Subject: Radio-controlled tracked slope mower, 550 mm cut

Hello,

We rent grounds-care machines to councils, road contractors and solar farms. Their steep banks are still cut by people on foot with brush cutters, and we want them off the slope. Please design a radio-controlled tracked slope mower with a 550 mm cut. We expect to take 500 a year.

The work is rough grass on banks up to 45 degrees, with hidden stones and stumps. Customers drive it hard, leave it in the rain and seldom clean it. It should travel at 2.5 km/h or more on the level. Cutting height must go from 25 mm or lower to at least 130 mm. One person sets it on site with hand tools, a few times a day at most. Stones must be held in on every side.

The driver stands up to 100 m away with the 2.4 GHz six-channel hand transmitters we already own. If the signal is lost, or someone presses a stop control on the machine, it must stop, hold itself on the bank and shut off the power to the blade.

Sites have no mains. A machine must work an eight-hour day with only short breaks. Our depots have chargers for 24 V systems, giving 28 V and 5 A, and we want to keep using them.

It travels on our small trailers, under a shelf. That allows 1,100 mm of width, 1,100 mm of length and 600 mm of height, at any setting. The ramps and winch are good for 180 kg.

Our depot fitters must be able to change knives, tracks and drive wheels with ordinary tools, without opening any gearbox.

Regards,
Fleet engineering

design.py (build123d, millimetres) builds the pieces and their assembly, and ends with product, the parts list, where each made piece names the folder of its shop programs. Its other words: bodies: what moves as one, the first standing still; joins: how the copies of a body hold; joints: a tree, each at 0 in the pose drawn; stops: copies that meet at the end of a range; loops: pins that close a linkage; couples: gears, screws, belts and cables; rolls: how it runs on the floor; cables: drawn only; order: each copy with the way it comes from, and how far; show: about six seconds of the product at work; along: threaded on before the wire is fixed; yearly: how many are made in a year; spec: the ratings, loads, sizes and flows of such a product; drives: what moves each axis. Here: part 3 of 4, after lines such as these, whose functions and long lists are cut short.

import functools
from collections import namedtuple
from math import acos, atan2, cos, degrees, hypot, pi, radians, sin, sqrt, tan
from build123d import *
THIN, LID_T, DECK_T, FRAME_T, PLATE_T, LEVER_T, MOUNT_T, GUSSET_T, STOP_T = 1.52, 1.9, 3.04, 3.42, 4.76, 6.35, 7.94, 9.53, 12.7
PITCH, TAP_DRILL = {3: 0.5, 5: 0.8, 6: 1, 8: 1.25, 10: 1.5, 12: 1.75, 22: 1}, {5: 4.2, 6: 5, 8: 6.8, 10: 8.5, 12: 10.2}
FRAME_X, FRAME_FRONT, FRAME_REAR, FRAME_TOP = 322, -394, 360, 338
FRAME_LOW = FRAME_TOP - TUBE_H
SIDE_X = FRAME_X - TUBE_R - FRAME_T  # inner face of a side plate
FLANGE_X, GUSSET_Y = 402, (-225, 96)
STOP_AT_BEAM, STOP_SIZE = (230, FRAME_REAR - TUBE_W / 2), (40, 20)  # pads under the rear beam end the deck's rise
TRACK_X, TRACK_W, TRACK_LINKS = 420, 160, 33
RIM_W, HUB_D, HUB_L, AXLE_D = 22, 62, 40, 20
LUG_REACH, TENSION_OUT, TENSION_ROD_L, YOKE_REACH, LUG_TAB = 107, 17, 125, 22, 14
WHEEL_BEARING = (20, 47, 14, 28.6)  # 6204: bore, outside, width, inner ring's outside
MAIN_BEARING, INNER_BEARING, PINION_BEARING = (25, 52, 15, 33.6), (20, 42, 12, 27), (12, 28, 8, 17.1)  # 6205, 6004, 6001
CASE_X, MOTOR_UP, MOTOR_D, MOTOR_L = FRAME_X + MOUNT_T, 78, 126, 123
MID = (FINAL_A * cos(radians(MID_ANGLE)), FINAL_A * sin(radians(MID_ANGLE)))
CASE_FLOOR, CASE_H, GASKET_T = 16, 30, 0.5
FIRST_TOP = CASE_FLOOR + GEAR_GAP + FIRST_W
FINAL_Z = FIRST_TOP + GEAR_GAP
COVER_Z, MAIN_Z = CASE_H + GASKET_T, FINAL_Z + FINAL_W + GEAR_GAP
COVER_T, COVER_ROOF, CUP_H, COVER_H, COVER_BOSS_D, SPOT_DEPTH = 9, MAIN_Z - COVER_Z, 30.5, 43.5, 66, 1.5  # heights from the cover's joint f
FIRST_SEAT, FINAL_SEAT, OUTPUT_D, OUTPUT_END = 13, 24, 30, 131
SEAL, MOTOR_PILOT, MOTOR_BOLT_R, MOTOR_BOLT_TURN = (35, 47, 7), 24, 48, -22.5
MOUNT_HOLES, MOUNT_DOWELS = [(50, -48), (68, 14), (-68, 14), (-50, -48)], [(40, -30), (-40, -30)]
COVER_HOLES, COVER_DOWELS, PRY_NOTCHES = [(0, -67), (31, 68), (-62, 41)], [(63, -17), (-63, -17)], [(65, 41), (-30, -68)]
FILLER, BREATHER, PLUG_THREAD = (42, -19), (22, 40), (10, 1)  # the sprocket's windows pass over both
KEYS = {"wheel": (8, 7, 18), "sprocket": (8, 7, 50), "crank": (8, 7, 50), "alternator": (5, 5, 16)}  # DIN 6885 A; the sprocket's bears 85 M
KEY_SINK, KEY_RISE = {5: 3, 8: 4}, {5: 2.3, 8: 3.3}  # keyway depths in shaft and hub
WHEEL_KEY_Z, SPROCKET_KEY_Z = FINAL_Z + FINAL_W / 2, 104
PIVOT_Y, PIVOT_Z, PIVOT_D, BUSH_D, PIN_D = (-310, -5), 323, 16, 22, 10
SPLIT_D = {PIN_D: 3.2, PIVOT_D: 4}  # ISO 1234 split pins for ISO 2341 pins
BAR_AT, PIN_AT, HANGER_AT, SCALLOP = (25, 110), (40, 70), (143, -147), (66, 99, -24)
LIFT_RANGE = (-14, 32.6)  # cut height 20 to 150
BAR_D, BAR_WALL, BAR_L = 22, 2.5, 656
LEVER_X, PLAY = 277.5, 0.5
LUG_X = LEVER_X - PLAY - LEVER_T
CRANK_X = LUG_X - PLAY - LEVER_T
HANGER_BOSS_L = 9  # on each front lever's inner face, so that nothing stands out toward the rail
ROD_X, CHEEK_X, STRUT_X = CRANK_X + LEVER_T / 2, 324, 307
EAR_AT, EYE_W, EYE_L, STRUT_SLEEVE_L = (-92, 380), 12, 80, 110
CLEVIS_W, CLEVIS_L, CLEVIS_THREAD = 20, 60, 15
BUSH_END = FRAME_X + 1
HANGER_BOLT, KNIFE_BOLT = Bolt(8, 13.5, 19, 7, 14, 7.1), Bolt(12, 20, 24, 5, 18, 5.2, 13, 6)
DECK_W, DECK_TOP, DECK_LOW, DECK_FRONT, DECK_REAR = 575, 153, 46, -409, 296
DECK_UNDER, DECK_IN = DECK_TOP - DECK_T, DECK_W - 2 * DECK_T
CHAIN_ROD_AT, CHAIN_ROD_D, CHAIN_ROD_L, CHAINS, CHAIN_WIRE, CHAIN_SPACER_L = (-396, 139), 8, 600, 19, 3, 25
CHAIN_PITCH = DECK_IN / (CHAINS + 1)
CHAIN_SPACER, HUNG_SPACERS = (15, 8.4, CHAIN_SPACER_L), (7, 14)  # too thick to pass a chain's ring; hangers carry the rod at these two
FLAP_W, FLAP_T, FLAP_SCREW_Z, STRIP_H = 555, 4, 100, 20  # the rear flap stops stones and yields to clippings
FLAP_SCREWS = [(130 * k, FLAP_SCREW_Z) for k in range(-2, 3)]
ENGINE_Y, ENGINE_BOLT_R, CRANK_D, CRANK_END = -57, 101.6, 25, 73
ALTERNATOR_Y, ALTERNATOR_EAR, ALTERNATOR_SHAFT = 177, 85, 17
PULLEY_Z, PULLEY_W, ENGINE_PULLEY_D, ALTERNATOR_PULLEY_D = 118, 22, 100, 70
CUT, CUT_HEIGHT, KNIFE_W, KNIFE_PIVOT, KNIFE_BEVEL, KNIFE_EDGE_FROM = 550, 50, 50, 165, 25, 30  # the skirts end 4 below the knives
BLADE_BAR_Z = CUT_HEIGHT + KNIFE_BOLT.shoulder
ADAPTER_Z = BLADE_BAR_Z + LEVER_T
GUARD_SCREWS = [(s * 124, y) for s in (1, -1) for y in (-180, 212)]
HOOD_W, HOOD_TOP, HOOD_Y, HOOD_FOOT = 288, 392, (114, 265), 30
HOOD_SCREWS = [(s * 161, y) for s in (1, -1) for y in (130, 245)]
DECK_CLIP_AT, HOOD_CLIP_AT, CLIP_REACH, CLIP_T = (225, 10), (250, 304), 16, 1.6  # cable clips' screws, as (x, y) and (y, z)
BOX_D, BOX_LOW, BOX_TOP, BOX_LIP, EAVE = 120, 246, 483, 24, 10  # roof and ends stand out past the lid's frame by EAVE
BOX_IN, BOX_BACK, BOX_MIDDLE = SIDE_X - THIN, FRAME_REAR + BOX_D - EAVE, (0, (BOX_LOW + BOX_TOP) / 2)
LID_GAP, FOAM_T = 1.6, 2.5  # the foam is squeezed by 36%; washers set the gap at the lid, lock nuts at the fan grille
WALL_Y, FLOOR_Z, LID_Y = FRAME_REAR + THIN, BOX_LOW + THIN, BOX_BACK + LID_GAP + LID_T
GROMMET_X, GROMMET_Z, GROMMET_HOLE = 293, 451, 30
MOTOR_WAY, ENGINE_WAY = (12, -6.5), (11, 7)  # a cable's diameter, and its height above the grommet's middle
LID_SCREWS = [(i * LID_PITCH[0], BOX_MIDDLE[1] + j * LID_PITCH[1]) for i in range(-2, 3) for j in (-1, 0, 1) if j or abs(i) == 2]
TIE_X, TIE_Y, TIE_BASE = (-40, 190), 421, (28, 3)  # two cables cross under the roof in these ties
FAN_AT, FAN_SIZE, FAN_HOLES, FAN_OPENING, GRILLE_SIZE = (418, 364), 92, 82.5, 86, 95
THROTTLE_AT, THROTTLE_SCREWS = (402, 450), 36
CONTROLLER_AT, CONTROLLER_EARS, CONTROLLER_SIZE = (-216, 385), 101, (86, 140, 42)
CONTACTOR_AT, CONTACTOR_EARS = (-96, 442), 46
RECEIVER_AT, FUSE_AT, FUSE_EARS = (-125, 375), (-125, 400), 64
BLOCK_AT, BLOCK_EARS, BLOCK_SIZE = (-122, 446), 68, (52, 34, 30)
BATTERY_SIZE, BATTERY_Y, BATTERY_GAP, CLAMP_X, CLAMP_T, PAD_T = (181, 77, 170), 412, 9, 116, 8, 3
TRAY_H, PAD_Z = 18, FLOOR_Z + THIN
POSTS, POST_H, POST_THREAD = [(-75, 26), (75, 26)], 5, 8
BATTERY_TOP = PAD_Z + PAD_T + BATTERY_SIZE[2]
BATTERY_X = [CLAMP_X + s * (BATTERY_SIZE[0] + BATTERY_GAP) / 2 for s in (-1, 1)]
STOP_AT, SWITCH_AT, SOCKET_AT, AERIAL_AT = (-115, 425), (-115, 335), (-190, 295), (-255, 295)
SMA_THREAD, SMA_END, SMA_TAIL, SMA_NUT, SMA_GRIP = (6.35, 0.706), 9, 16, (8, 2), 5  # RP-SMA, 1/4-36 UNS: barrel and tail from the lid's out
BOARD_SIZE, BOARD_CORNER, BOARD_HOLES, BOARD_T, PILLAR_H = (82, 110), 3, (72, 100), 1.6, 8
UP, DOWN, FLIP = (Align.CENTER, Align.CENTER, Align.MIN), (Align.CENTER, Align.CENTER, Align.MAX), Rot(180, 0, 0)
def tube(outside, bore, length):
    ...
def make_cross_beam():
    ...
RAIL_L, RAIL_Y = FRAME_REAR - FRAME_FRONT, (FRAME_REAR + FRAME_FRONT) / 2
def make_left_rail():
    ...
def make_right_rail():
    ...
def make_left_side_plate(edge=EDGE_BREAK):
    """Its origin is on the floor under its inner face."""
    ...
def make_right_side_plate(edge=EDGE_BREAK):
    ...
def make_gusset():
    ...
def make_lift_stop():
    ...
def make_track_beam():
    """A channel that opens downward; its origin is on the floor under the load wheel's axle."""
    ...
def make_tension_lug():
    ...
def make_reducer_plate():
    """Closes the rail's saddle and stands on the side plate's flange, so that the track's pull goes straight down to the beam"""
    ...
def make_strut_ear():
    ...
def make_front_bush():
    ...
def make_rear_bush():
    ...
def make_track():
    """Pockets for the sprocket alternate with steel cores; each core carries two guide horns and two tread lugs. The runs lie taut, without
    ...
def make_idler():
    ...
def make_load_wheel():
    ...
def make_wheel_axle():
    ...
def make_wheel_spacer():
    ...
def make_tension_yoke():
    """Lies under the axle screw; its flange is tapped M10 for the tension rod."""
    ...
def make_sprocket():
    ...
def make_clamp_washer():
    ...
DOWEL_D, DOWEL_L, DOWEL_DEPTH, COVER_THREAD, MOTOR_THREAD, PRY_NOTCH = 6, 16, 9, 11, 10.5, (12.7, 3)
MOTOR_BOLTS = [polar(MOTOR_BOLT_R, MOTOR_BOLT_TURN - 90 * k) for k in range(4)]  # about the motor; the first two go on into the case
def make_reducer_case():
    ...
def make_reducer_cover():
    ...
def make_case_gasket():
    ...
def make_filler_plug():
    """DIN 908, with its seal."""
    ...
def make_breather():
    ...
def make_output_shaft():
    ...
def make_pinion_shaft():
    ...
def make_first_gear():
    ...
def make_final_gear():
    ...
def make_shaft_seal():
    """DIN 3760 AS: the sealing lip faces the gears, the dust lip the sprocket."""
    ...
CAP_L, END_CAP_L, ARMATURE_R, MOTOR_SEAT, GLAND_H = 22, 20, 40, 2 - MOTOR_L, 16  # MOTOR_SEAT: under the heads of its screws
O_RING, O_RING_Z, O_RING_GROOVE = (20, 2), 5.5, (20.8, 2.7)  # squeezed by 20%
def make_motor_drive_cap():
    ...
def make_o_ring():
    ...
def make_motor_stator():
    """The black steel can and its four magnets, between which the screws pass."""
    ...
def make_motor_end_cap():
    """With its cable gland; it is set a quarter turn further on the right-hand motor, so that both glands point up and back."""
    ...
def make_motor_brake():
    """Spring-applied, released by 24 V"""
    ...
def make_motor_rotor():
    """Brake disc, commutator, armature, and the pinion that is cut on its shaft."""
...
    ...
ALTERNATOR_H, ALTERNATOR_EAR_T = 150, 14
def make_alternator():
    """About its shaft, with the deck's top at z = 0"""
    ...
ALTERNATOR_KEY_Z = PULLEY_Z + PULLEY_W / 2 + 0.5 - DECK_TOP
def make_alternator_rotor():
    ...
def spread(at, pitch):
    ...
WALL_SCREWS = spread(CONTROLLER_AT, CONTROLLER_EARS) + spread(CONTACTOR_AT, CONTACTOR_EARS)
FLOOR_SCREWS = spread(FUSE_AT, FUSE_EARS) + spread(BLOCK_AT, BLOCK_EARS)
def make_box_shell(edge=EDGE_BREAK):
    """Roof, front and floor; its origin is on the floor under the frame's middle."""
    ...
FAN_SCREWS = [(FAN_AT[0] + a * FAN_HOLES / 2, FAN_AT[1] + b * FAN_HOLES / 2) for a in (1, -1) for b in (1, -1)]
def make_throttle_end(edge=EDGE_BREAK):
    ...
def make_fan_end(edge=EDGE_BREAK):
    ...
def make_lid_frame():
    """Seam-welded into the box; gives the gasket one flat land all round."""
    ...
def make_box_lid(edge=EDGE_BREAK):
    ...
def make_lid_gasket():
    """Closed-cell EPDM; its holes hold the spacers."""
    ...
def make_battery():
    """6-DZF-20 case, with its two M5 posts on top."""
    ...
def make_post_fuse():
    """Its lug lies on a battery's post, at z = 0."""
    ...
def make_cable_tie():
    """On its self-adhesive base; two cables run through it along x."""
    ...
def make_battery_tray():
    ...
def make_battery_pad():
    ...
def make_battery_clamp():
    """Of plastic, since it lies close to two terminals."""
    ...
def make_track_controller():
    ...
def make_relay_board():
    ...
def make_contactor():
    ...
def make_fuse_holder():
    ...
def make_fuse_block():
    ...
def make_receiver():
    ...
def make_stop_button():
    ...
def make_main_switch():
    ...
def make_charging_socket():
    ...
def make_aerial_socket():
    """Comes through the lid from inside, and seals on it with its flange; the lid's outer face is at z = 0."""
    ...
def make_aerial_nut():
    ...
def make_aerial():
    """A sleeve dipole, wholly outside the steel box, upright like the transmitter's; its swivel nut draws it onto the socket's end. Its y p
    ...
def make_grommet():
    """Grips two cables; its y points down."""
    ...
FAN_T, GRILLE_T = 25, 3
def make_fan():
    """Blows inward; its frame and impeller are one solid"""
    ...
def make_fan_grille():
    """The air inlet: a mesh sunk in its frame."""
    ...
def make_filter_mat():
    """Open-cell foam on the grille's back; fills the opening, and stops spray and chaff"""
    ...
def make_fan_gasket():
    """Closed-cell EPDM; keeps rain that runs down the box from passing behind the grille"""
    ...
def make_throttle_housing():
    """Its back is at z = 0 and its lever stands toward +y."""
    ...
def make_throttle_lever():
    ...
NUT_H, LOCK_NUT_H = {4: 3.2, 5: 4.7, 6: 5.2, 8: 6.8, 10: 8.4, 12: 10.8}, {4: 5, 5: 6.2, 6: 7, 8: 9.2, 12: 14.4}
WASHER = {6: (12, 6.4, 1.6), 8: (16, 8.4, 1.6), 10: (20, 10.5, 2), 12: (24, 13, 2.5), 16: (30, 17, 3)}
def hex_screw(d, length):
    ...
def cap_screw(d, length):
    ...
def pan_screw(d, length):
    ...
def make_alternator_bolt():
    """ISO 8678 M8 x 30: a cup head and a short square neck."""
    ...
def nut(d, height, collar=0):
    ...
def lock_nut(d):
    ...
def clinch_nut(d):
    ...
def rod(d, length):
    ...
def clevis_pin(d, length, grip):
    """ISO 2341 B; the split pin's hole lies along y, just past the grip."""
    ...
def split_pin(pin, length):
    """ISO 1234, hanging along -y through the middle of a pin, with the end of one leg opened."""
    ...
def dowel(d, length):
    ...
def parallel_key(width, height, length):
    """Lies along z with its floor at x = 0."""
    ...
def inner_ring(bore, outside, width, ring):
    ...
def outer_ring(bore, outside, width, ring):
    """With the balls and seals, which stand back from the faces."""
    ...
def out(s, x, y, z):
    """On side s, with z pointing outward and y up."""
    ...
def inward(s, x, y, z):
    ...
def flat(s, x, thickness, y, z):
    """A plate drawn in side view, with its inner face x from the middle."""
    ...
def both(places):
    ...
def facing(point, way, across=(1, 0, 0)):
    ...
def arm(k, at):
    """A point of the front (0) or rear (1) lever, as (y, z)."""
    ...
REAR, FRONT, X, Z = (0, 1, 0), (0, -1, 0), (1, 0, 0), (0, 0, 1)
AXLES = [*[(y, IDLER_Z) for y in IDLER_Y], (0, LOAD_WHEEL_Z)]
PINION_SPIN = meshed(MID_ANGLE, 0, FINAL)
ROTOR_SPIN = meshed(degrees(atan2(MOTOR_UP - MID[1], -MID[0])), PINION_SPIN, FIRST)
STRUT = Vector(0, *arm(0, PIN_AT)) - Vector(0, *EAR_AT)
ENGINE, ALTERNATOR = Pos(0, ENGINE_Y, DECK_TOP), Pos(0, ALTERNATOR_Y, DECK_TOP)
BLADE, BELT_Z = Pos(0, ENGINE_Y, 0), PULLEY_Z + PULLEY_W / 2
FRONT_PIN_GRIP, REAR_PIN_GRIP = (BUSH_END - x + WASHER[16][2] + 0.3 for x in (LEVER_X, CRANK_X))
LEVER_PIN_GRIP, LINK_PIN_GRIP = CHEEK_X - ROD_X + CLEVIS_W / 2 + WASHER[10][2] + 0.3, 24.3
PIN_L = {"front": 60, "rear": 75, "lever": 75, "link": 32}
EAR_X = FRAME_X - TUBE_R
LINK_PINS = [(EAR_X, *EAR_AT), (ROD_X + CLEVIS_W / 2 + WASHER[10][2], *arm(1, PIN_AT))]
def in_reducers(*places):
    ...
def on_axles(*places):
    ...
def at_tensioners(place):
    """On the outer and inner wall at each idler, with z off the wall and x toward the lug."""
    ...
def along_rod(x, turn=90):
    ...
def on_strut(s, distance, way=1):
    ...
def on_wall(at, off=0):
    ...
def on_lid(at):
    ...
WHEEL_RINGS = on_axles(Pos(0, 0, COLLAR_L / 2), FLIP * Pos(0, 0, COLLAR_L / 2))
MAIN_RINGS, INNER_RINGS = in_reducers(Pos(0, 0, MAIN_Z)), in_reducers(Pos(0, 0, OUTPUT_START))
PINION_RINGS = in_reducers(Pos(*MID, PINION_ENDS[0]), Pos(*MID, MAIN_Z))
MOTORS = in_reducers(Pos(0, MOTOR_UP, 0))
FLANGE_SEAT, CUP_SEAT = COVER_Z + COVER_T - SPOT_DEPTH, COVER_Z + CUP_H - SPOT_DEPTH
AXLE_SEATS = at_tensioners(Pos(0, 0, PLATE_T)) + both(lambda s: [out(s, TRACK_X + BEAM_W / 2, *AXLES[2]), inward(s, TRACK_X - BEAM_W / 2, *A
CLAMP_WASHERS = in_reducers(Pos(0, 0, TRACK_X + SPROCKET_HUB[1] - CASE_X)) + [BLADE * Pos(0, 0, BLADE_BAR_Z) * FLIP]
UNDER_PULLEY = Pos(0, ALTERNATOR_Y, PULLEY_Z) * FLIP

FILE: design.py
UNDER_ENGINE = [Pos(x, ENGINE_Y + y, DECK_UNDER) * FLIP for x, y in ENGINE_BOLTS]
ON_EARS = [ALTERNATOR * Pos(s * ALTERNATOR_EAR, 0, ALTERNATOR_EAR_T) for s in (1, -1)]
CLIPS = [(Pos(*DECK_CLIP_AT, DECK_TOP), DECK_T), (facing((THIN - HOOD_W / 2, *HOOD_CLIP_AT), X, (0, 0, -1)), THIN)]  # and the sheet that each stands on
TAP_POST = Pos(BATTERY_X[0] + POSTS[1][0], BATTERY_Y + POSTS[1][1], BATTERY_TOP + POST_H)
UNDER_BAR = [BLADE * Pos(*at, BLADE_BAR_Z) * FLIP for at in ADAPTER_BOLTS]
KNIVES = [BLADE * Rot(0, 0, turn) * Pos(KNIFE_PIVOT, 0, CUT_HEIGHT) for turn in (0, 180)]
CLAMP_SEATS = [Pos(CLAMP_X, BATTERY_Y, BATTERY_TOP + CLAMP_T), Pos(CLAMP_X, BATTERY_Y, BOX_LOW) * FLIP]
THROTTLE = out(1, SIDE_X, *THROTTLE_AT)
BOARD = on_wall(CONTROLLER_AT, CONTROLLER_SIZE[2] + PILLAR_H)
HANGER_SEAT = (LEVER_X - HANGER_BOSS_L - HANGER_BOLT.shoulder, LUG_X - HANGER_BOLT.shoulder)
BEHIND_DECK = facing((0, DECK_REAR, 0), REAR, (-1, 0, 0))
CHAIN_X = [CHAIN_PITCH * (k - (CHAINS - 1) / 2) for k in range(CHAINS)]

if __name__ == "__main__":

    def copies(piece, places):
        return [Compound(piece.wrapped.Moved(place.wrapped)) for place in places]

    assembly = Compound(children=[
        *copies(make_cross_beam(), [Pos(0, FRAME_FRONT, FRAME_TOP), Pos(0, FRAME_REAR, FRAME_TOP) * Rot(0, 0, 180)]),  # Cross beam
        Pos(FRAME_X, RAIL_Y, FRAME_TOP) * Rot(0, 0, 90) * make_left_rail(),  # Left rail-1
        Pos(-FRAME_X, RAIL_Y, FRAME_TOP) * Rot(0, 0, -90) * make_right_rail(),  # Right rail-1
        Pos(SIDE_X, 0, 0) * make_left_side_plate(),  # Left side plate-1
        Pos(-SIDE_X, 0, 0) * make_right_side_plate(),  # Right side plate-1
        *copies(make_gusset(), both(lambda s: [facing((0, y + s * GUSSET_T / 2, 0), (0, -s, 0), (s, 0, 0)) for y in GUSSET_Y])),  # Gusset
        *copies(make_lift_stop(), both(lambda s: [Pos(s * STOP_AT_BEAM[0], STOP_AT_BEAM[1], FRAME_LOW - STOP_T)])),  # Lift stop
        *copies(make_track_beam(), both(lambda s: [Pos(s * TRACK_X, 0, 0)])),  # Track beam
        *copies(make_tension_lug(), at_tensioners(Location((LUG_REACH + LEVER_T / 2, 0, 0), (0, -90, 0)))),  # Tension lug
        *copies(make_reducer_plate(), in_reducers(Pos(0, 0, -MOUNT_T))),  # Reducer plate
        *copies(make_strut_ear(), both(lambda s: [flat(s, x, PLATE_T, *EAR_AT) for x in (EAR_X - PLATE_T, 2 * STRUT_X - EAR_X)])),  # Strut ear
        *copies(make_front_bush(), both(lambda s: [inward(s, BUSH_END, PIVOT_Y[0], PIVOT_Z)])),  # Front bush
        *copies(make_rear_bush(), both(lambda s: [inward(s, BUSH_END, PIVOT_Y[1], PIVOT_Z)])),  # Rear bush
        *copies(make_track(), both(lambda s: [Pos(s * TRACK_X, 0, 0)])),  # Track
        *copies(make_idler(), both(lambda s: [out(s, TRACK_X, *axle) for axle in AXLES[:2]])),  # Idler
        *copies(make_load_wheel(), both(lambda s: [out(s, TRACK_X, *AXLES[2])])),  # Load wheel
        *copies(make_wheel_axle(), on_axles(Pos())),  # Wheel axle
        *copies(make_wheel_spacer(), on_axles(Pos(0, 0, HUB_L / 2), FLIP * Pos(0, 0, HUB_L / 2))),  # Wheel spacer
        *copies(inner_ring(*WHEEL_BEARING), WHEEL_RINGS),  # Bearing 6204 2RS inner ring
        *copies(outer_ring(*WHEEL_BEARING), WHEEL_RINGS),  # Bearing 6204 2RS outer ring
        *copies(make_tension_yoke(), at_tensioners(Pos())),  # Tension yoke
        *copies(rod(10, TENSION_ROD_L), at_tensioners(along_rod(YOKE_REACH - 1, -90))),  # Tension rod
        *copies(nut(10, NUT_H[10]), at_tensioners(along_rod(YOKE_REACH + PLATE_T))),  # Yoke nut
        *copies(nut(10, NUT_H[10]), at_tensioners(along_rod(LUG_REACH - LEVER_T / 2, -90)) + at_tensioners(along_rod(LUG_REACH + LEVER_T / 2))),  # Tension nut
        *copies(tube(*WASHER[12]), AXLE_SEATS),  # Axle washer
        *copies(hex_screw(12, 25), [at * Pos(0, 0, WASHER[12][2]) for at in AXLE_SEATS]),  # Axle screw, thread lock
        *copies(make_sprocket(), in_reducers(Pos(0, 0, TRACK_X - CASE_X))),  # Sprocket
        *copies(make_reducer_case(), in_reducers(Pos())),  # Reducer case
        *copies(make_case_gasket(), in_reducers(Pos(0, 0, CASE_H))),  # Case gasket
        *copies(make_reducer_cover(), in_reducers(Pos(0, 0, COVER_Z))),  # Reducer cover
        *copies(make_output_shaft(), in_reducers(Pos())),  # Output shaft
        *copies(make_final_gear(), in_reducers(Pos(0, 0, FINAL_Z))),  # Final gear
        *copies(make_pinion_shaft(), in_reducers(Location((*MID, 0), (0, 0, PINION_SPIN)))),  # Pinion shaft
        *copies(make_first_gear(), in_reducers(Location((*MID, FIRST_TOP), (0, 0, PINION_SPIN)) * FLIP)),  # First gear
        *copies(inner_ring(*MAIN_BEARING), MAIN_RINGS),  # Bearing 6205 2RS inner ring
        *copies(outer_ring(*MAIN_BEARING), MAIN_RINGS),  # Bearing 6205 2RS outer ring
        *copies(inner_ring(*INNER_BEARING), INNER_RINGS),  # Bearing 6004 2RS inner ring
        *copies(outer_ring(*INNER_BEARING), INNER_RINGS),  # Bearing 6004 2RS outer ring
        *copies(inner_ring(*PINION_BEARING), PINION_RINGS),  # Bearing 6001 2RS inner ring
        *copies(outer_ring(*PINION_BEARING), PINION_RINGS),  # Bearing 6001 2RS outer ring
        *copies(make_shaft_seal(), in_reducers(Pos(0, 0, COVER_Z + COVER_H - SEAL[2]))),  # Shaft seal

        *copies(make_filler_plug(), in_reducers(Pos(*FILLER, CUP_SEAT))),  # Filler plug
        *copies(make_breather(), in_reducers(Pos(*BREATHER, CUP_SEAT))),  # Breather
        *copies(parallel_key(*KEYS["wheel"]), in_reducers(Pos(FINAL_SEAT / 2 - KEY_SINK[8], 0, WHEEL_KEY_Z))),  # Gear key
        *copies(parallel_key(*KEYS["sprocket"]), in_reducers(Pos(OUTPUT_D / 2 - KEY_SINK[8], 0, SPROCKET_KEY_Z))),  # Sprocket key
        *copies(dowel(DOWEL_D, DOWEL_L), in_reducers(*[Pos(*at, z - DOWEL_L / 2) for holes, z in ((COVER_DOWELS, CASE_H), (MOUNT_DOWELS, 0)) for at in holes])),  # Dowel
        *copies(cap_screw(5, 16), in_reducers(*[Pos(*at, FLANGE_SEAT) for at in COVER_HOLES])),  # Cover screw
        *copies(cap_screw(8, 45), in_reducers(*[Pos(*at, FLANGE_SEAT) for at in MOUNT_HOLES])),  # Reducer screw
        *copies(cap_screw(6, 130), [at * Pos(*hole, MOTOR_SEAT) * FLIP for at in MOTORS for hole in MOTOR_BOLTS[:2]]),  # Motor screw, thread lock
        *copies(cap_screw(6, 110), [at * Pos(*hole, MOTOR_SEAT) * FLIP for at in MOTORS for hole in MOTOR_BOLTS[2:]]),  # Motor tie screw
        *copies(make_o_ring(), [at * Pos(0, 0, O_RING_Z) for at in MOTORS]),  # Motor O-ring
        *copies(make_clamp_washer(), CLAMP_WASHERS),  # Clamp washer
        *copies(hex_screw(10, 25), [at * Pos(0, 0, PLATE_T) for at in CLAMP_WASHERS[:2]]),  # Sprocket screw, thread lock
        *copies(make_motor_drive_cap(), MOTORS),  # Motor drive cap
        *copies(make_motor_stator(), MOTORS),  # Motor stator
        *copies(make_motor_end_cap(), [at * Rot(0, 0, turn) for at, turn in zip(MOTORS, (0, 90))]),  # Motor end cap
        *copies(make_motor_brake(), MOTORS),  # Motor brake
        *copies(make_motor_rotor(), [at * Rot(0, 0, ROTOR_SPIN) for at in MOTORS]),  # Motor rotor
        *copies(make_front_lever(), both(lambda s: [flat(s, LEVER_X, LEVER_T, PIVOT_Y[0], PIVOT_Z)])),  # Front lever
        out(1, LEVER_X + LEVER_T, PIVOT_Y[0], PIVOT_Z) * Rot(0, 0, -LEVER_LEAN) * make_left_cheek(),  # Left cheek-1
        out(1, -LEVER_X - LEVER_T, PIVOT_Y[0], PIVOT_Z) * Rot(0, 0, -LEVER_LEAN) * make_right_cheek(),  # Right cheek-1
        out(1, -BAR_L / 2, *arm(0, BAR_AT)) * make_cross_bar(),  # Cross bar-1
        *copies(make_bar_plug(), both(lambda s: [out(s, BAR_L / 2, *arm(0, BAR_AT))])),  # Bar plug
        *copies(make_rear_crank(), both(lambda s: [flat(s, CRANK_X, LEVER_T, PIVOT_Y[1], PIVOT_Z)])),  # Rear crank
        *copies(clevis_pin(PIVOT_D, PIN_L["front"], FRONT_PIN_GRIP), both(lambda s: [out(s, BUSH_END, PIVOT_Y[0], PIVOT_Z)])),  # Front pivot pin
        *copies(clevis_pin(PIVOT_D, PIN_L["rear"], REAR_PIN_GRIP), both(lambda s: [out(s, BUSH_END, PIVOT_Y[1], PIVOT_Z)])),  # Rear pivot pin
        *copies(tube(*WASHER[16]), both(lambda s: [inward(s, x - 0.2, y, PIVOT_Z) for x, y in zip((LEVER_X, CRANK_X), PIVOT_Y)])),  # Pivot washer
        *copies(split_pin(PIVOT_D, 32), both(lambda s: [out(s, BUSH_END - grip - SPLIT_D[PIVOT_D] / 2, y, PIVOT_Z) for grip, y in zip((FRONT_PIN_GRIP, REAR_PIN_GRIP), PIVOT_Y)])),  # Pivot split pin
        *copies(clevis_pin(PIN_D, PIN_L["lever"], LEVER_PIN_GRIP), both(lambda s: [out(s, CHEEK_X, *arm(0, PIN_AT))])),  # Lever pin
        *copies(clevis_pin(PIN_D, PIN_L["link"], LINK_PIN_GRIP), both(lambda s: [out(s, *at) for at in LINK_PINS])),  # Link pin
        *copies(tube(*WASHER[10]), both(lambda s: [out(s, x - grip + 0.1, y, z) for grip, (x, y, z) in zip((LEVER_PIN_GRIP, LINK_PIN_GRIP, LINK_PIN_GRIP), [(CHEEK_X, *arm(0, PIN_AT)), *LINK_PINS])])),  # Link washer
        *copies(split_pin(PIN_D, 28), both(lambda s: [out(s, x - grip - SPLIT_D[PIN_D] / 2, y, z) for grip, (x, y, z) in zip((LEVER_PIN_GRIP, LINK_PIN_GRIP, LINK_PIN_GRIP), [(CHEEK_X, *arm(0, PIN_AT)), *LINK_PINS])])),  # Link split pin
        *copies(tube(*WASHER[10]), both(lambda s: [inward(s, *LINK_PINS[1])])),  # Clevis washer
        *copies(make_long_eye_spacer(), both(lambda s: [inward(s, STRUT_X - EYE_W / 2 - 0.15, *arm(0, PIN_AT))])),  # Long eye spacer
        *copies(make_short_eye_spacer(), both(lambda s: [out(s, STRUT_X + EYE_W / 2 + 0.15, *arm(0, PIN_AT))])),  # Short eye spacer
        *copies(make_tie_rod(), both(lambda s: [facing((s * ROD_X, arm(0, PIN_AT)[0] + CLEVIS_L - CLEVIS_THREAD, arm(0, PIN_AT)[1]), REAR)])),  # Tie rod
        *copies(make_clevis(), both(lambda s: [facing((s * ROD_X, *arm(k, PIN_AT)), way) for k, way in enumerate((REAR, FRONT))])),  # Clevis
        *copies(nut(10, 5), both(lambda s: [facing((s * ROD_X, *arm(k, PIN_AT)), way) * Pos(0, 0, CLEVIS_L) for k, way in enumerate((REAR, FRONT))])),  # Clevis nut
        *copies(make_turnbuckle_eye(), both(lambda s: [on_strut(s, 0)])),  # Turnbuckle rear eye
        *copies(make_turnbuckle_sleeve(), both(lambda s: [on_strut(s, STRUT.length / 2)])),  # Turnbuckle sleeve
        *copies(make_turnbuckle_eye(), both(lambda s: [on_strut(s, STRUT.length, -1)])),  # Turnbuckle front eye
        *copies(nut(10, 5), both(lambda s: [on_strut(s, (STRUT.length - STRUT_SLEEVE_L) / 2, -1)])),  # Turnbuckle lock nut
        *copies(make_hanger_bolt(), both(lambda s: [inward(s, HANGER_SEAT[k], *arm(k, HANGER_AT)) for k in (0, 1)])),  # Hanger bolt
        *copies(make_hanger_boss(), both(lambda s: [inward(s, LEVER_X, *arm(0, HANGER_AT))])),  # Hanger boss, thread lock
        *copies(nut(8, NUT_H[8]), both(lambda s: [out(s, LUG_X + LEVER_T, *arm(1, HANGER_AT))])),  # Hanger nut, thread lock
        Pos() * make_deck(),  # Deck-1
        *copies(make_front_deck_lug(), both(lambda s: [flat(s, LUG_X - HANGER_BOSS_L, LEVER_T, *arm(0, HANGER_AT))])),  # Front deck lug
        *copies(make_rear_deck_lug(), both(lambda s: [flat(s, LUG_X, LEVER_T, *arm(1, HANGER_AT))])),  # Rear deck lug
        out(1, -CHAIN_ROD_L / 2, *CHAIN_ROD_AT) * make_chain_rod(),  # Chain rod-1
        *copies(lock_nut(8), both(lambda s: [out(s, DECK_W / 2 + WASHER[8][2], *CHAIN_ROD_AT)]) + [at * Pos(0, 0, WASHER[8][2]) for at in CLAMP_SEATS + ON_EARS]),  # Lock nut M8
        *copies(tube(*WASHER[8]), both(lambda s: [out(s, DECK_W / 2, *CHAIN_ROD_AT)]) + CLAMP_SEATS + UNDER_ENGINE + ON_EARS + UNDER_BAR),  # Washer M8
        *copies(make_guard_chain(), [Pos(x, *CHAIN_ROD_AT) for x in CHAIN_X]),  # Guard chain
        *copies(make_chain_spacer(), [out(1, x - (CHAIN_PITCH + CHAIN_SPACER_L) / 2, *CHAIN_ROD_AT) for x in [*CHAIN_X, DECK_IN / 2]]),  # Chain spacer
        *copies(make_rod_hanger(), [out(1, CHAIN_X[k - 1] - (CHAIN_PITCH + DECK_T) / 2, *CHAIN_ROD_AT) for k in HUNG_SPACERS]),  # Rod hanger
        BEHIND_DECK * make_rear_flap(),  # Rear flap-1
        BEHIND_DECK * Pos(0, 0, FLAP_T) * make_flap_strip(),  # Flap strip-1
        *copies(hex_screw(6, 20), [BEHIND_DECK * Pos(*at, FLAP_T + DECK_T) for at in FLAP_SCREWS]),  # Flap screw
        *copies(lock_nut(6), [BEHIND_DECK * Pos(*at, -DECK_T) * FLIP for at in FLAP_SCREWS]),  # Flap nut
        ENGINE * make_engine_block(),  # Engine block-1
        ENGINE * make_crankshaft(),  # Engine crankshaft-1
        ENGINE * make_engine_cowl(),  # Engine cowl and tank-1
        ENGINE * make_engine_shroud(),  # Engine shroud-1
        ENGINE * make_fan_cover(),  # Engine fan cover-1
        ENGINE * make_fuel_cap(),  # Fuel cap-1
        ENGINE * make_starter_grip(),  # Starter grip-1
        ENGINE * make_valve_cover(),  # Valve cover-1
        ENGINE * make_muffler(),  # Muffler-1
        ENGINE * make_carburettor(),  # Carburettor-1
        ENGINE * make_air_cleaner(),  # Air cleaner-1
        ENGINE * make_starter_motor(),  # Starter motor-1
        ENGINE * make_flywheel_brake(),  # Flywheel brake-1
        *copies(hex_screw(8, 25), [at * Pos(0, 0, WASHER[8][2]) for at in UNDER_ENGINE]),  # Engine screw, thread lock
        *copies(make_alternator_bolt(), [at * Pos(0, 0, -ALTERNATOR_EAR_T - DECK_T) * FLIP for at in ON_EARS]),  # Alternator bolt
        ALTERNATOR * make_alternator(),  # Alternator-1
        ALTERNATOR * make_alternator_rotor(),  # Alternator rotor-1
        BLADE * Pos(0, 0, PULLEY_Z) * make_engine_pulley(),  # Engine pulley-1
        Pos(0, ALTERNATOR_Y, PULLEY_Z) * make_alternator_pulley(),  # Alternator pulley-1
        UNDER_PULLEY * tube(30, 8.4, 2.5),  # End washer-1
        UNDER_PULLEY * Pos(0, 0, 2.5) * hex_screw(8, 16),  # End screw, thread lock-1
        Pos(0, 0, BELT_Z) * make_v_belt(),  # V-belt-1
        ENGINE * Pos(CRANK_D / 2 - KEY_SINK[8], 0, CRANK_KEY_Z) * parallel_key(*KEYS["crank"]),  # Crank key-1
        ALTERNATOR * Pos(ALTERNATOR_SHAFT / 2 - KEY_SINK[5], 0, ALTERNATOR_KEY_Z) * parallel_key(*KEYS["alternator"]),  # Alternator key-1
        Pos(0, 0, DECK_UNDER) * make_belt_guard(),  # Belt guard-1
        Pos(0, 0, DECK_TOP) * make_alternator_cover(),  # Alternator cover-1
        *copies(clinch_nut(6), [Pos(*at, DECK_TOP) for at in GUARD_SCREWS] + [Pos(*at, DECK_UNDER) * FLIP for at in HOOD_SCREWS]),  # Clinch nut M6
        *copies(hex_screw(6, 12), [Pos(*at, DECK_UNDER - THIN) * FLIP for at in GUARD_SCREWS] + [Pos(*at, DECK_TOP + THIN) for at in HOOD_SCREWS]),  # Guard screw, thread lock
        *copies(make_cable_clip(), [at for at, _ in CLIPS]),  # Cable clip
        *copies(hex_screw(6, 16), [at * Pos(0, 0, -sheet) * FLIP for at, sheet in CLIPS]),  # Clip screw
        *copies(lock_nut(6), [at * Pos(0, 0, CLIP_T) for at, _ in CLIPS]),  # Clip nut
        BLADE * Pos(0, 0, ADAPTER_Z) * make_blade_adapter(),  # Blade adapter-1
        BLADE * Pos(0, 0, BLADE_BAR_Z) * make_blade_bar(),  # Blade bar-1
        *copies(hex_screw(8, 20), [at * Pos(0, 0, WASHER[8][2]) for at in UNDER_BAR]),  # Blade bar screw, thread lock
        CLAMP_WASHERS[2] * Pos(0, 0, PLATE_T) * hex_screw(10, 45),  # Blade screw, thread lock-1
        *copies(make_knife(), KNIVES),  # Knife
        *copies(make_knife_bolt(), [at * FLIP for at in KNIVES]),  # Knife bolt
        *copies(tube(*WASHER[12]), [at * Pos(0, 0, ADAPTER_Z - CUT_HEIGHT) for at in KNIVES]),  # Knife washer
        *copies(lock_nut(12), [at * Pos(0, 0, ADAPTER_Z - CUT_HEIGHT + WASHER[12][2]) for at in KNIVES]),  # Knife nut
        Pos() * make_box_shell(),  # Box shell-1
        flat(1, BOX_IN, THIN, 0, 0) * make_throttle_end(),  # Throttle end-1
        flat(-1, BOX_IN, THIN, 0, 0) * make_fan_end(),  # Fan end-1
        facing((0, BOX_BACK, 0), FRONT) * make_lid_frame(),  # Lid frame-1
        facing((0, LID_Y, 0), FRONT) * make_box_lid(),  # Box lid-1
        *copies(clinch_nut(5), [facing((x, BOX_BACK - THIN, z), FRONT) for x, z in LID_SCREWS]),  # Clinch nut M5
        facing((0, BOX_BACK + (LID_GAP + FOAM_T) / 2, 0), FRONT) * make_lid_gasket(),  # Lid gasket-1
        *copies(tube(*WASHER[6]), [facing((x, BOX_BACK, z), REAR) for x, z in LID_SCREWS]),  # Lid spacer
        *copies(pan_screw(5, 8), [on_lid(at) for at in LID_SCREWS]),  # Lid screw, thread lock
        *copies(pan_screw(5, 12), [inward(1, BOX_IN, *at) for at in spread(THROTTLE_AT, THROTTLE_SCREWS)]),  # Throttle screw, thread lock
        *copies(pan_screw(5, 12), [facing((x, FRAME_REAR, z), FRONT) for x, z in WALL_SCREWS] + [Pos(*at, BOX_LOW) * FLIP for at in FLOOR_SCREWS]),  # Unit screw
        *copies(lock_nut(5), [on_wall(at, 3) for at in WALL_SCREWS] + [Pos(*at, FLOOR_Z + 3) for at in FLOOR_SCREWS]),  # Unit nut
        *copies(make_grommet(), both(lambda s: [on_wall((s * GROMMET_X, GROMMET_Z))])),  # Grommet
        Pos(CLAMP_X, BATTERY_Y, FLOOR_Z) * make_battery_tray(),  # Battery tray-1
        Pos(CLAMP_X, BATTERY_Y, PAD_Z) * make_battery_pad(),  # Battery pad-1
        *copies(make_battery(), [Pos(x, BATTERY_Y, PAD_Z + PAD_T) for x in BATTERY_X]),  # Battery
        TAP_POST * make_post_fuse(),  # Post fuse-1
        TAP_POST * Pos(0, 0, 2) * pan_screw(5, 8),  # Post screw-1
        *copies(make_cable_tie(), [Pos(x, TIE_Y, BOX_TOP - THIN) * FLIP for x in TIE_X]),  # Cable tie
        Pos(CLAMP_X, BATTERY_Y, BATTERY_TOP) * make_battery_clamp(),  # Battery clamp-1
        Pos(CLAMP_X, BATTERY_Y, BOX_LOW - 14) * FLIP * rod(8, 210),  # Clamp rod-1
        on_wall(CONTROLLER_AT) * make_track_controller(),  # Track controller-1
        BOARD * make_relay_board(),  # Relay board-1
        *copies(pan_screw(3, 6), [BOARD * Pos(a * BOARD_HOLES[0] / 2, b * BOARD_HOLES[1] / 2, BOARD_T) for a in (1, -1) for b in (1, -1)]),  # Board screw, thread lock
        on_wall(CONTACTOR_AT) * make_contactor(),  # Contactor-1
        on_wall(RECEIVER_AT) * make_receiver(),  # Radio receiver-1
        Pos(*FUSE_AT, FLOOR_Z) * make_fuse_holder(),  # Fuse holder-1
        Pos(*BLOCK_AT, FLOOR_Z) * make_fuse_block(),  # Fuse block-1
        on_lid(STOP_AT) * make_stop_button(),  # Emergency stop button-1
        on_lid(SWITCH_AT) * make_main_switch(),  # Main switch-1
        on_lid(SOCKET_AT) * make_charging_socket(),  # Charging socket-1
        on_lid(AERIAL_AT) * make_aerial_socket(),  # Aerial socket-1
        on_lid(AERIAL_AT) * make_aerial(),  # Aerial-1
        *copies(nut(22, 4), [on_lid(at) * FLIP * Pos(0, 0, LID_T) for at in (STOP_AT, SWITCH_AT, SOCKET_AT)]),  # Panel nut
        on_lid(AERIAL_AT) * make_aerial_nut(),  # Aerial nut-1
        inward(-1, BOX_IN, *FAN_AT) * make_fan(),  # Fan-1
        out(-1, SIDE_X + (LID_GAP - FOAM_T) / 2, *FAN_AT) * make_fan_gasket(),  # Fan gasket-1
        out(-1, SIDE_X + LID_GAP, *FAN_AT) * make_fan_grille(),  # Fan grille-1
        out(-1, SIDE_X + LID_GAP, *FAN_AT) * make_filter_mat(),  # Filter mat-1
        *copies(pan_screw(4, 40), [out(-1, SIDE_X + LID_GAP + GRILLE_T, *at) for at in FAN_SCREWS]),  # Fan screw
        *copies(lock_nut(4), [inward(-1, BOX_IN - FAN_T, *at) for at in FAN_SCREWS]),  # Fan nut
        THROTTLE * make_throttle_housing(),  # Throttle housing-1
        THROTTLE * make_throttle_lever(),  # Throttle lever-1
    ])


# ---------------------------------------------------------------- Product

RED, BLACK, ZINC, S235 = "#d8140f paint", "black paint", "zinc steel", "mild steel S235"


def made(name, finish, material=S235, **more):
    return {name: {"folder": name.lower().replace(" ", "_"), "material": material, "finish": finish, **more}}


def bought(name, what, finish=ZINC, material=None, grams=None, **more):
    return {name: {"bought": what, "finish": finish, **({"material": material} if material else {}), **({"grams": grams} if grams else {}), **more}}


def thread(d, start, end, male=False, pitch=None):
    return {"male": male, "d": d, "pitch": pitch or PITCH[d], "from": list(start), "to": list(end)}


def bearing(number):
    """Ordered greased and sealed on both sides (2RS); the stock name gives the size only"""
    return {**bought(f"Bearing {number} 2RS inner ring", f"BEARING {number}", "steel"), **bought(f"Bearing {number} 2RS outer ring", f"BEARING {number}", "steel")}


MOTOR = "brushed DC motor 24 V 600 W 3000 rpm, suppressed, with shaft seal, m0.8 z11 pinion and spring brake 4 N m"
PETROL_ENGINE = "Loncin LC1P70FA engine, a vertical-shaft petrol motor of 196 cc, 3.6 kW and 11 N m with electric start and a spring-applied flywheel brake of 5 N m, released by 24 V"
GENERATOR = "alternator 28 V 35 A with regulator"
TURNBUCKLE = "turnbuckle M10: right and left hand lead screw with two eyes DIN 444"
THROTTLE_UNIT = "friction throttle lever with T-handle"
ALUMINIUM, PLASTIC, GEAR_STEEL = "aluminium", "black plastic", "case-hardening steel 16MnCr5"

PIECES = {name: piece for entry in [
    *[made(name, RED) for name in ("Cross beam", "Left rail", "Right rail", "Left side plate", "Right side plate", "Gusset", "Track beam", "Tension lug", "Reducer plate", "Strut ear",
                                   "Lift stop", "Box shell", "Lid frame", "Battery tray", "Throttle end", "Fan end", "Box lid", "Alternator cover")],
    *[made(name, BLACK) for name in ("Front lever", "Left cheek", "Right cheek", "Cross bar", "Rear crank", "Deck", "Front deck lug", "Rear deck lug", "Rod hanger", "Flap strip", "Belt guard", "Tension yoke")],
    *[made(name, ZINC) for name in ("Wheel spacer", "Long eye spacer", "Short eye spacer", "Tie rod", "Chain rod", "Chain spacer")],
    made("Front bush", RED), made("Rear bush", RED),
    made("Hanger boss, thread lock", BLACK, folder="hanger_boss", threads=[thread(HANGER_BOLT.d, (0, 0, 0), (0, 0, HANGER_BOSS_L))]),
    made("Idler", ZINC, "cast iron"), made("Load wheel", ZINC, "cast iron"), made("Sprocket", BLACK, "ductile iron"),
    made("Wheel axle", ZINC, "steel C45"), made("Blade adapter", ZINC, "steel C45"), made("Blade bar", BLACK, "structural steel S355"), made("Knife", BLACK, "wear steel 450 HB"),
    made("Clamp washer", "blackened steel", "wear steel 450 HB"),
    *[made(name, "blackened steel", "alloy steel 42CrMo4", threads=[thread(bolt.d, (0, 0, -bolt.shoulder - bolt.pilot), (0, 0, -bolt.shoulder - bolt.pilot - bolt.thread), True)])
      for name, bolt in (("Hanger bolt", HANGER_BOLT), ("Knife bolt", KNIFE_BOLT))],
    made("Engine pulley", ALUMINIUM, "aluminium 6061-T6"), made("Alternator pulley", ALUMINIUM, "aluminium 6061-T6"),
    made("Reducer case", "#2c2d30 paint", "aluminium A356"), made("Reducer cover", "#2c2d30 paint", "aluminium A356"),
    made("Case gasket", "card", "card"),  # oil-proof gasket paper, which the screws squeeze by an eighth, drawn at its free thickness
    made("Battery pad", "black rubber", "rubber EPDM"), made("Rear flap", "black rubber", "rubber EPDM"), made("Battery clamp", PLASTIC, "acetal (POM)"),
    made("Lid gasket", "black rubber", "foam"), made("Fan gasket", "black rubber", "foam"),  # both squeezed into their gaps, but drawn at their free thickness
    made("Output shaft", "steel", "alloy steel 42CrMo4"),
    made("Pinion shaft", "steel", GEAR_STEEL), made("First gear", "steel", GEAR_STEEL), made("Final gear", "steel", GEAR_STEEL),
    made("Relay board", "green plastic", "FR4"),
    bought("Track", "rubber track 160 x 66 x 33 with steel cores and cords", "#303136 rubber", "rubber NR", 10100),
    bearing(6204), bearing(6205), bearing(6004), bearing(6001),
    bought("Shaft seal", "shaft seal DIN 3760 AS {} x {} x {} NBR, with dust lip".format(*SEAL), "black rubber", "rubber NBR", 11),
    bought("Motor O-ring", "ORING {}x{}".format(*O_RING), "black rubber", "rubber NBR"),
    *[bought(name, what, ZINC, "steel", threads=[thread(PLUG_THREAD[0], (0, 0, 0), (0, 0, -8), True, PLUG_THREAD[1])]) for name, what in
      (("Filler plug", "screw plug DIN 908 M10 x 1 with seal"), ("Breather", "gearbox breather M10 x 1 with seal and splash cap"))],
    *[bought(name, "parallel key DIN 6885 A {} x {} x {}".format(*KEYS[key]), "steel", "steel C45") for name, key in
      (("Gear key", "wheel"), ("Sprocket key", "sprocket"), ("Crank key", "crank"), ("Alternator key", "alternator"))],
    bought("Motor drive cap", MOTOR, ALUMINIUM, ALUMINIUM, 420), bought("Motor tie screw", MOTOR, ZINC, "steel", 26),
    bought("Motor stator", MOTOR, BLACK, "steel", 2050), bought("Motor end cap", MOTOR, ALUMINIUM, ALUMINIUM, 380),
    bought("Motor brake", MOTOR, "steel", "steel", 450), bought("Motor rotor", MOTOR, "steel", "steel", 1850),
    bought("Engine block", PETROL_ENGINE, ALUMINIUM, ALUMINIUM, 5200, threads=[thread(8, (*at, 0), (*at, 26)) for at in ENGINE_BOLTS]),
    bought("Engine crankshaft", PETROL_ENGINE, "steel", "steel", 3600, threads=[thread(10, (0, 0, CRANK_END - DECK_TOP), (0, 0, CRANK_END - DECK_TOP + 32))]),
    bought("Engine cowl and tank", PETROL_ENGINE, PLASTIC, "HDPE", 1300), bought("Engine shroud", PETROL_ENGINE, "#b80d18 plastic", "PP", 500),
    bought("Engine fan cover", PETROL_ENGINE, PLASTIC, "PP", 600), bought("Fuel cap", PETROL_ENGINE, PLASTIC, "PA6", 40), bought("Starter grip", PETROL_ENGINE, "dark grey plastic", "PP", 30),
    bought("Valve cover", PETROL_ENGINE, ZINC, "steel", 180), bought("Muffler", PETROL_ENGINE, BLACK, "steel", 1000), bought("Carburettor", PETROL_ENGINE, ALUMINIUM, ALUMINIUM, 350),
    bought("Air cleaner", PETROL_ENGINE, "#2a2a2c plastic", "PP", 350), bought("Starter motor", PETROL_ENGINE, BLACK, "steel", 1100),
    bought("Flywheel brake", PETROL_ENGINE, "steel", "steel", 800),
    bought("Alternator", GENERATOR, ALUMINIUM, ALUMINIUM, 2400),
    bought("Alternator bolt", "cup head square neck bolt ISO 8678 M8 x 30", ZINC, "steel", threads=[thread(8, (0, 0, -8), (0, 0, -30), True)]),
    bought("Alternator rotor", GENERATOR, "steel", "steel", 1600, threads=[thread(8, (0, 0, PULLEY_Z + 1 - DECK_TOP), (0, 0, PULLEY_Z + 19 - DECK_TOP))]),
    bought("V-belt", "cogged V-belt AX27, 13 x 8, 736 outside", "black rubber", "rubber CR", 85),
    bought("Guard chain", "long-link chain DIN 763 3 x 26, three links and a ring", ZINC, "steel"),
    bought("Clevis", "clevis DIN 71752 G 10 x 40", "brass", "steel", threads=[thread(10, (0, 0, CLEVIS_L), (0, 0, 40))]),
    bought("Turnbuckle rear eye", TURNBUCKLE, ZINC, "steel", threads=[thread(10, (0, 0, 12), (0, 0, EYE_L), True)]),
    bought("Turnbuckle front eye", TURNBUCKLE, ZINC, "steel", threads=[thread(10, (0, 0, 12), (0, 0, EYE_L), True)]),
    bought("Turnbuckle sleeve", TURNBUCKLE, ZINC, "steel", threads=[thread(10, (0, 0, s * STRUT_SLEEVE_L / 2), (0, 0, s * STRUT_WEB / 2)) for s in (1, -1)]),
    *[bought(name, f"clevis pin ISO 2341 B {d} x {length} x {grip + SPLIT_D[d] / 2:.1f}", ZINC, "steel") for name, d, length, grip in
      (("Front pivot pin", PIVOT_D, PIN_L["front"], FRONT_PIN_GRIP), ("Rear pivot pin", PIVOT_D, PIN_L["rear"], REAR_PIN_GRIP), ("Lever pin", PIN_D, PIN_L["lever"], LEVER_PIN_GRIP), ("Link pin", PIN_D, PIN_L["link"], LINK_PIN_GRIP))],
    bought("Pivot split pin", "split pin ISO 1234 4 x 32", ZINC, "steel"), bought("Link split pin", "split pin ISO 1234 3.2 x 28", ZINC, "steel"),
    bought("Bar plug", "ribbed rubber plug for a tube 22 x 2.5", "black rubber", "rubber EPDM", 4),
    bought("End washer", "plain washer 8.4 x 30 x 2.5", ZINC, "steel"),
    *[bought(name, size, "blackened steel") for name, size in (
        ("Tension rod", f"ROD M10x{TENSION_ROD_L}"), ("Axle screw, thread lock", "ISO4017 M12x25"), ("Axle washer", "ISO7089 M12"), ("Reducer screw", "ISO4762 M8x45"), ("Cover screw", "ISO4762 M5x16"),
        ("Motor screw, thread lock", "ISO4762 M6x130"), ("Hanger nut, thread lock", "ISO4032 M8"), ("Guard screw, thread lock", "ISO4017 M6x12"))],
    *[bought(name, size) for name, size in (
        ("Tension nut", "ISO4032 M10"), ("Yoke nut", "ISO4032 M10"), ("Flap screw", "ISO4017 M6x20"), ("Flap nut", "ISO7040 M6"), ("Clip screw", "ISO4017 M6x16"), ("Clip nut", "ISO7040 M6"),
        ("Sprocket screw, thread lock", "ISO4017 M10x25"), ("Post screw", "ISO7045 M5x8"),
        ("Throttle screw, thread lock", "ISO7045 M5x12"), ("Lid spacer", "ISO7089 M6"), ("Dowel", f"ISO2338 {DOWEL_D}x{DOWEL_L}"), ("End screw, thread lock", "ISO4017 M8x16"), ("Pivot washer", "ISO7089 M16"), ("Link washer", "ISO7089 M10"), ("Clevis washer", "ISO7089 M10"),
        ("Clevis nut", "ISO4035 M10"), ("Turnbuckle lock nut", "ISO4035 M10"), ("Lock nut M8", "ISO7040 M8"), ("Washer M8", "ISO7089 M8"), ("Engine screw, thread lock", "ISO4017 M8x25"),
        ("Clinch nut M6", "CLINCH M6"), ("Clinch nut M5", "CLINCH M5"), ("Blade bar screw, thread lock", "ISO4017 M8x20"), ("Knife washer", "ISO7089 M12"),
        ("Blade screw, thread lock", "ISO4017 M10x45"), ("Knife nut", "ISO7040 M12"), ("Lid screw, thread lock", "ISO7045 M5x8"), ("Unit screw", "ISO7045 M5x12"), ("Unit nut", "ISO7040 M5"),
        ("Clamp rod", "ROD M8x210"), ("Board screw, thread lock", "ISO7045 M3x6"), ("Fan screw", "ISO7045 M4x40"), ("Fan nut", "ISO10511 M4"))],
    bought("Grommet", f"split grommet for a {GROMMET_HOLE} mm hole, gripping cables of {MOTOR_WAY[0]} and {ENGINE_WAY[0]}", "black rubber", "rubber EPDM", 6),
    bought("Cable clip", "rubber-lined cable clip DIN 3016, 11 x 12", ZINC, "steel", 7), bought("Cable tie", "cable tie 4.8 on a self-adhesive base 28 x 28", PLASTIC, "PA6", 3),
    bought("Battery", "sealed lead-acid battery 12 V 24 Ah at the 10 h rate, 6-DZF-20", "dark grey plastic", "ABS", 7000,
           threads=[thread(5, (*at, BATTERY_SIZE[2] + POST_H), (*at, BATTERY_SIZE[2] + POST_H - POST_THREAD)) for at in POSTS]),
    bought("Post fuse", "covered battery post fuse 50 A 32 V", PLASTIC, "PA6", 20),
    bought("Track controller", "two-channel DC motor controller 24 V 2 x 60 A with mixer, enable input, keyed sockets and low-side brake outputs on a supply input of their own", ALUMINIUM, ALUMINIUM, 650,
           threads=[thread(3, (a * BOARD_HOLES[0] / 2, b * BOARD_HOLES[1] / 2, CONTROLLER_SIZE[2] + PILLAR_H), (a * BOARD_HOLES[0] / 2, b * BOARD_HOLES[1] / 2, CONTROLLER_SIZE[2] + 1))
                    for a in (1, -1) for b in (1, -1)]),
    bought("Contactor", "DC contactor 24 V 120 A", PLASTIC, "PBT-GF30", 190), bought("Fuse holder", "MIDI fuse holder with fuse 100 A 32 V", PLASTIC, "PA6", 60),
    bought("Fuse block", "covered blade fuse block 32 V with minus bar: three ways of 50 (low-profile cartridge), 7.5 and 5 A on one feed, and two of 40 and 5 A on another", PLASTIC, "PA6", 90),
    bought("Radio receiver", "2.4 GHz receiver 5 V 40 mA, 6 channels with fail-safe and aerial lead", PLASTIC, "ABS", 15),
    *[bought(name, what, finish, material, grams, threads=[thread(SMA_THREAD[0], (0, 0, start), (0, 0, end), male, SMA_THREAD[1])]) for name, what, finish, material, grams, start, end, male in (
        ("Aerial socket", "RP-SMA bulkhead connector, sealed to IP67, on a coaxial lead", "stainless steel", "stainless steel 303", 6, -LID_T, SMA_END, True),
        ("Aerial nut", "panel nut 1/4-36 UNS", "stainless steel", "stainless steel 303", None, 0, SMA_NUT[1], False),
        ("Aerial", "2.4 GHz outdoor dipole antenna, 2 dBi, with right-angle RP-SMA plug", PLASTIC, "TPU", 12, SMA_END - SMA_GRIP, SMA_END, False))],
    *[bought(name, what, finish, "PA6", grams, threads=[thread(22, (0, 0, 0), (0, 0, -12), True)]) for name, what, finish, grams in (
        ("Emergency stop button", "emergency stop button 22 mm, 2 NC, 24 V 5 A, IP65", "red plastic", 70), ("Main switch", "key switch 22 mm, 24 V 5 A, IP65", PLASTIC, 70),
        ("Charging socket", "charging socket 22 mm, 3 pole, 28 V 10 A", PLASTIC, 25))],
    bought("Panel nut", "panel nut M22 x 1", PLASTIC, "PA6", 3, threads=[thread(22, (0, 0, 0), (0, 0, 4))]),
    bought("Fan", "fan 92 x 25, 24 V 3 W", PLASTIC, "PBT-GF30", 95), bought("Fan grille", "fan grille 92 with filter mat", PLASTIC, "PP", 20),
    bought("Filter mat", "fan grille 92 with filter mat", "black rubber", "foam", 1),
    bought("Throttle housing", THROTTLE_UNIT, "dark grey plastic", "PA6", 110, threads=[thread(5, (*at, 0), (*at, 12)) for at in spread((0, 0), THROTTLE_SCREWS)]),
    bought("Throttle lever", THROTTLE_UNIT, "dark grey plastic", "PA6", 45),
] for name, piece in entry.items()}


def c(name, *numbers):
    return [f"{name}-{n}" for n in numbers or (1,)]


def run(name, count, batch=0):
    """The copies of one side, wheel or tensioner, where each has so many."""
    return c(name, *range(batch * count + 1, (batch + 1) * count + 1))


def each(names, k=0):
    return [f"{name}-{k + 1}" for name in names]


def rings(number, *numbers):
    return [f"Bearing {number} 2RS {ring} ring-{n}" for n in numbers for ring in ("inner", "outer")]


def put(what, way=None, travel=60, **more):
    return {"put": what if isinstance(what, list) else [what], **({"from": list(way), "travel": travel} if way else {}), **more}


def group(name, steps, way, travel):
    return [{"group": name, "steps": steps}, put("@" + name, way, travel)]


def hinge(name, on, moves, at, axis=X, **more):
    return {"name": name, "type": "hinge", "on": on, "moves": moves, "at": list(at), "axis": list(axis), **more}


DOWNWARD, LEFT, RIGHT, WHEELS = (0, 0, -1), X, (-1, 0, 0), ("front idler", "rear idler", "load wheel")
ENGINE_PARTS = ["Engine block", "Engine cowl and tank", "Engine shroud", "Engine fan cover", "Fuel cap", "Starter grip", "Valve cover", "Muffler", "Carburettor", "Air cleaner", "Starter motor", "Flywheel brake"]
MOTOR_PARTS = ["Motor drive cap", "Motor stator", "Motor end cap", "Motor brake", "Motor rotor"]
STRUT_STROKE, STRUT_TURN = [round(strut_length(lift) - STRUT.length, 2) for lift in LIFT_RANGE], 360 / (2 * PITCH[10])  # the sleeve drives both eyes out
LID_PARTS = each(["Emergency stop button", "Main switch", "Charging socket"])

# The tracks run round their wheels, the V-belt round its pulleys, the guard chains swing on their rod and the rear flap bends.
bodies = {
    "frame": ["Cross beam-1"],
    "lift lever": ["Cross bar-1", *c("Bar plug", 1, 2), "Left cheek-1", "Right cheek-1", *c("Front lever", 1, 2), *c("Lever pin", 1, 2), *c("Long eye spacer", 1, 2), *c("Short eye spacer", 1, 2), *c("Link washer", 1, 4),
                   *c("Link split pin", 1, 4), *c("Hanger bolt", 1, 3), *c("Hanger boss, thread lock", 1, 2)],
    "deck": [*each(["Deck", "Chain rod", "Alternator", "V-belt", "Belt guard", "Alternator cover", *ENGINE_PARTS]), *c("Front deck lug", 1, 2), *c("Rear deck lug", 1, 2), *c("Lock nut M8", 1, 2, 5, 6),
             *c("Washer M8", 1, 2, 5, 6, 7, 8, 9), *run("Guard chain", CHAINS), *run("Chain spacer", CHAINS + 1), *c("Rod hanger", 1, 2), *each(["Rear flap", "Flap strip"]), *run("Flap screw", 5),
             *run("Flap nut", 5), *run("Engine screw, thread lock", 3), *run("Alternator bolt", 2), *run("Clinch nut M6", 8), *run("Guard screw, thread lock", 8),
             *run("Cable clip", 2), *run("Clip screw", 2), *run("Clip nut", 2), *c("Hanger bolt", 2, 4), *c("Hanger nut, thread lock", 1, 2)],
    "blade": [*each(["Engine crankshaft", "Engine pulley", "Crank key", "Blade adapter", "Blade bar", "Blade screw, thread lock"]), "Clamp washer-3", *c("Blade bar screw, thread lock", 1, 2),
              *c("Washer M8", 10, 11), *c("Knife bolt", 1, 2), *c("Knife washer", 1, 2), *c("Knife nut", 1, 2)],
    "alternator rotor": each(["Alternator rotor", "Alternator pulley", "Alternator key", "End washer", "End screw, thread lock"]),
    "knife 1": ["Knife-1"], "knife 2": ["Knife-2"], "throttle lever": ["Throttle lever-1"],
}
# Two settings are slots that screws clamp, and are not listed as joints: the idlers' axles, and the alternator's feet
# The throttle lever works the engine's governor through its Bowden cable, with no couple listed
joints = [
    hinge("deck lift", "frame", "lift lever", (0, PIVOT_Y[0], PIVOT_Z), range=list(LIFT_RANGE), holds_by=["Turnbuckle sleeve-1", "Turnbuckle front eye-1"]),
    hinge("deck hanger", "lift lever", "deck", (0, *arm(0, HANGER_AT)), range=[-LIFT_RANGE[1], -LIFT_RANGE[0]]),
    hinge("blade", "deck", "blade", (0, ENGINE_Y, DECK_TOP), DOWNWARD),
    hinge("alternator", "deck", "alternator rotor", (0, ALTERNATOR_Y, DECK_TOP), DOWNWARD),
    *[hinge(f"knife {k + 1}", "blade", f"knife {k + 1}", at.position, Z, holds_by="load") for k, at in enumerate(KNIVES)],  # the blade's spin holds them out
    hinge("throttle", "frame", "throttle lever", (SIDE_X + 14, *THROTTLE_AT), range=[-33, 33], holds_by=["Throttle housing-1", "Throttle lever-1"]),
]
couples = [{"follows": "alternator", "drive": "blade", "between": ["Alternator pulley-1", "Engine pulley-1"], "belt": "V-belt-1"}]
drives = [{"joint": "blade", "by": ["Engine block-1", "Engine crankshaft-1"], "rated": 10, "peak": 11, "speed": 3000 * 6, "brake": True}]
stops = [{"joint": "deck lift", "at": LIFT_RANGE[0], "between": ["Turnbuckle front eye-1", "Turnbuckle sleeve-1"]}, {"joint": "deck lift", "at": LIFT_RANGE[1], "between": ["Deck-1", "Lift stop-1"]}]
loops = []

# All welds are MIG fillets, made in jigs; lugs, ears, bosses and bushes stand on pins through their holes
joins = [[a, b, "weld"] for a, b in [("Box shell-1", "Cross beam-2"), ("Battery tray-1", "Box shell-1"), ("Throttle end-1", "Box shell-1"), ("Fan end-1", "Box shell-1"), ("Throttle end-1", "Left side plate-1"), ("Fan end-1", "Right side plate-1")]]
joins += [["Lid frame-1", wall, "weld"] for wall in each(["Box shell", "Throttle end", "Fan end"])] + [[pad, "Cross beam-2", "weld"] for pad in run("Lift stop", 2)]
joins += [[nut_, sheet, "press"] for sheet, nuts in (("Deck-1", run("Clinch nut M6", 8)), ("Lid frame-1", run("Clinch nut M5", len(LID_SCREWS)))) for nut_ in nuts]
joins += [[g, "Box shell-1", "snap"] for g in c("Grommet", 1, 2)]
joins += [[part, "Box shell-1", "glue"] for part in ["Radio receiver-1", *run("Cable tie", 2)]] + [["Lid gasket-1", "Box lid-1", "glue"]]  # all by adhesive tape

frame_steps, wheel_steps, drive_steps, lever_steps, pivot_steps, hanger_steps, link_steps, track_steps = ([] for _ in range(8))
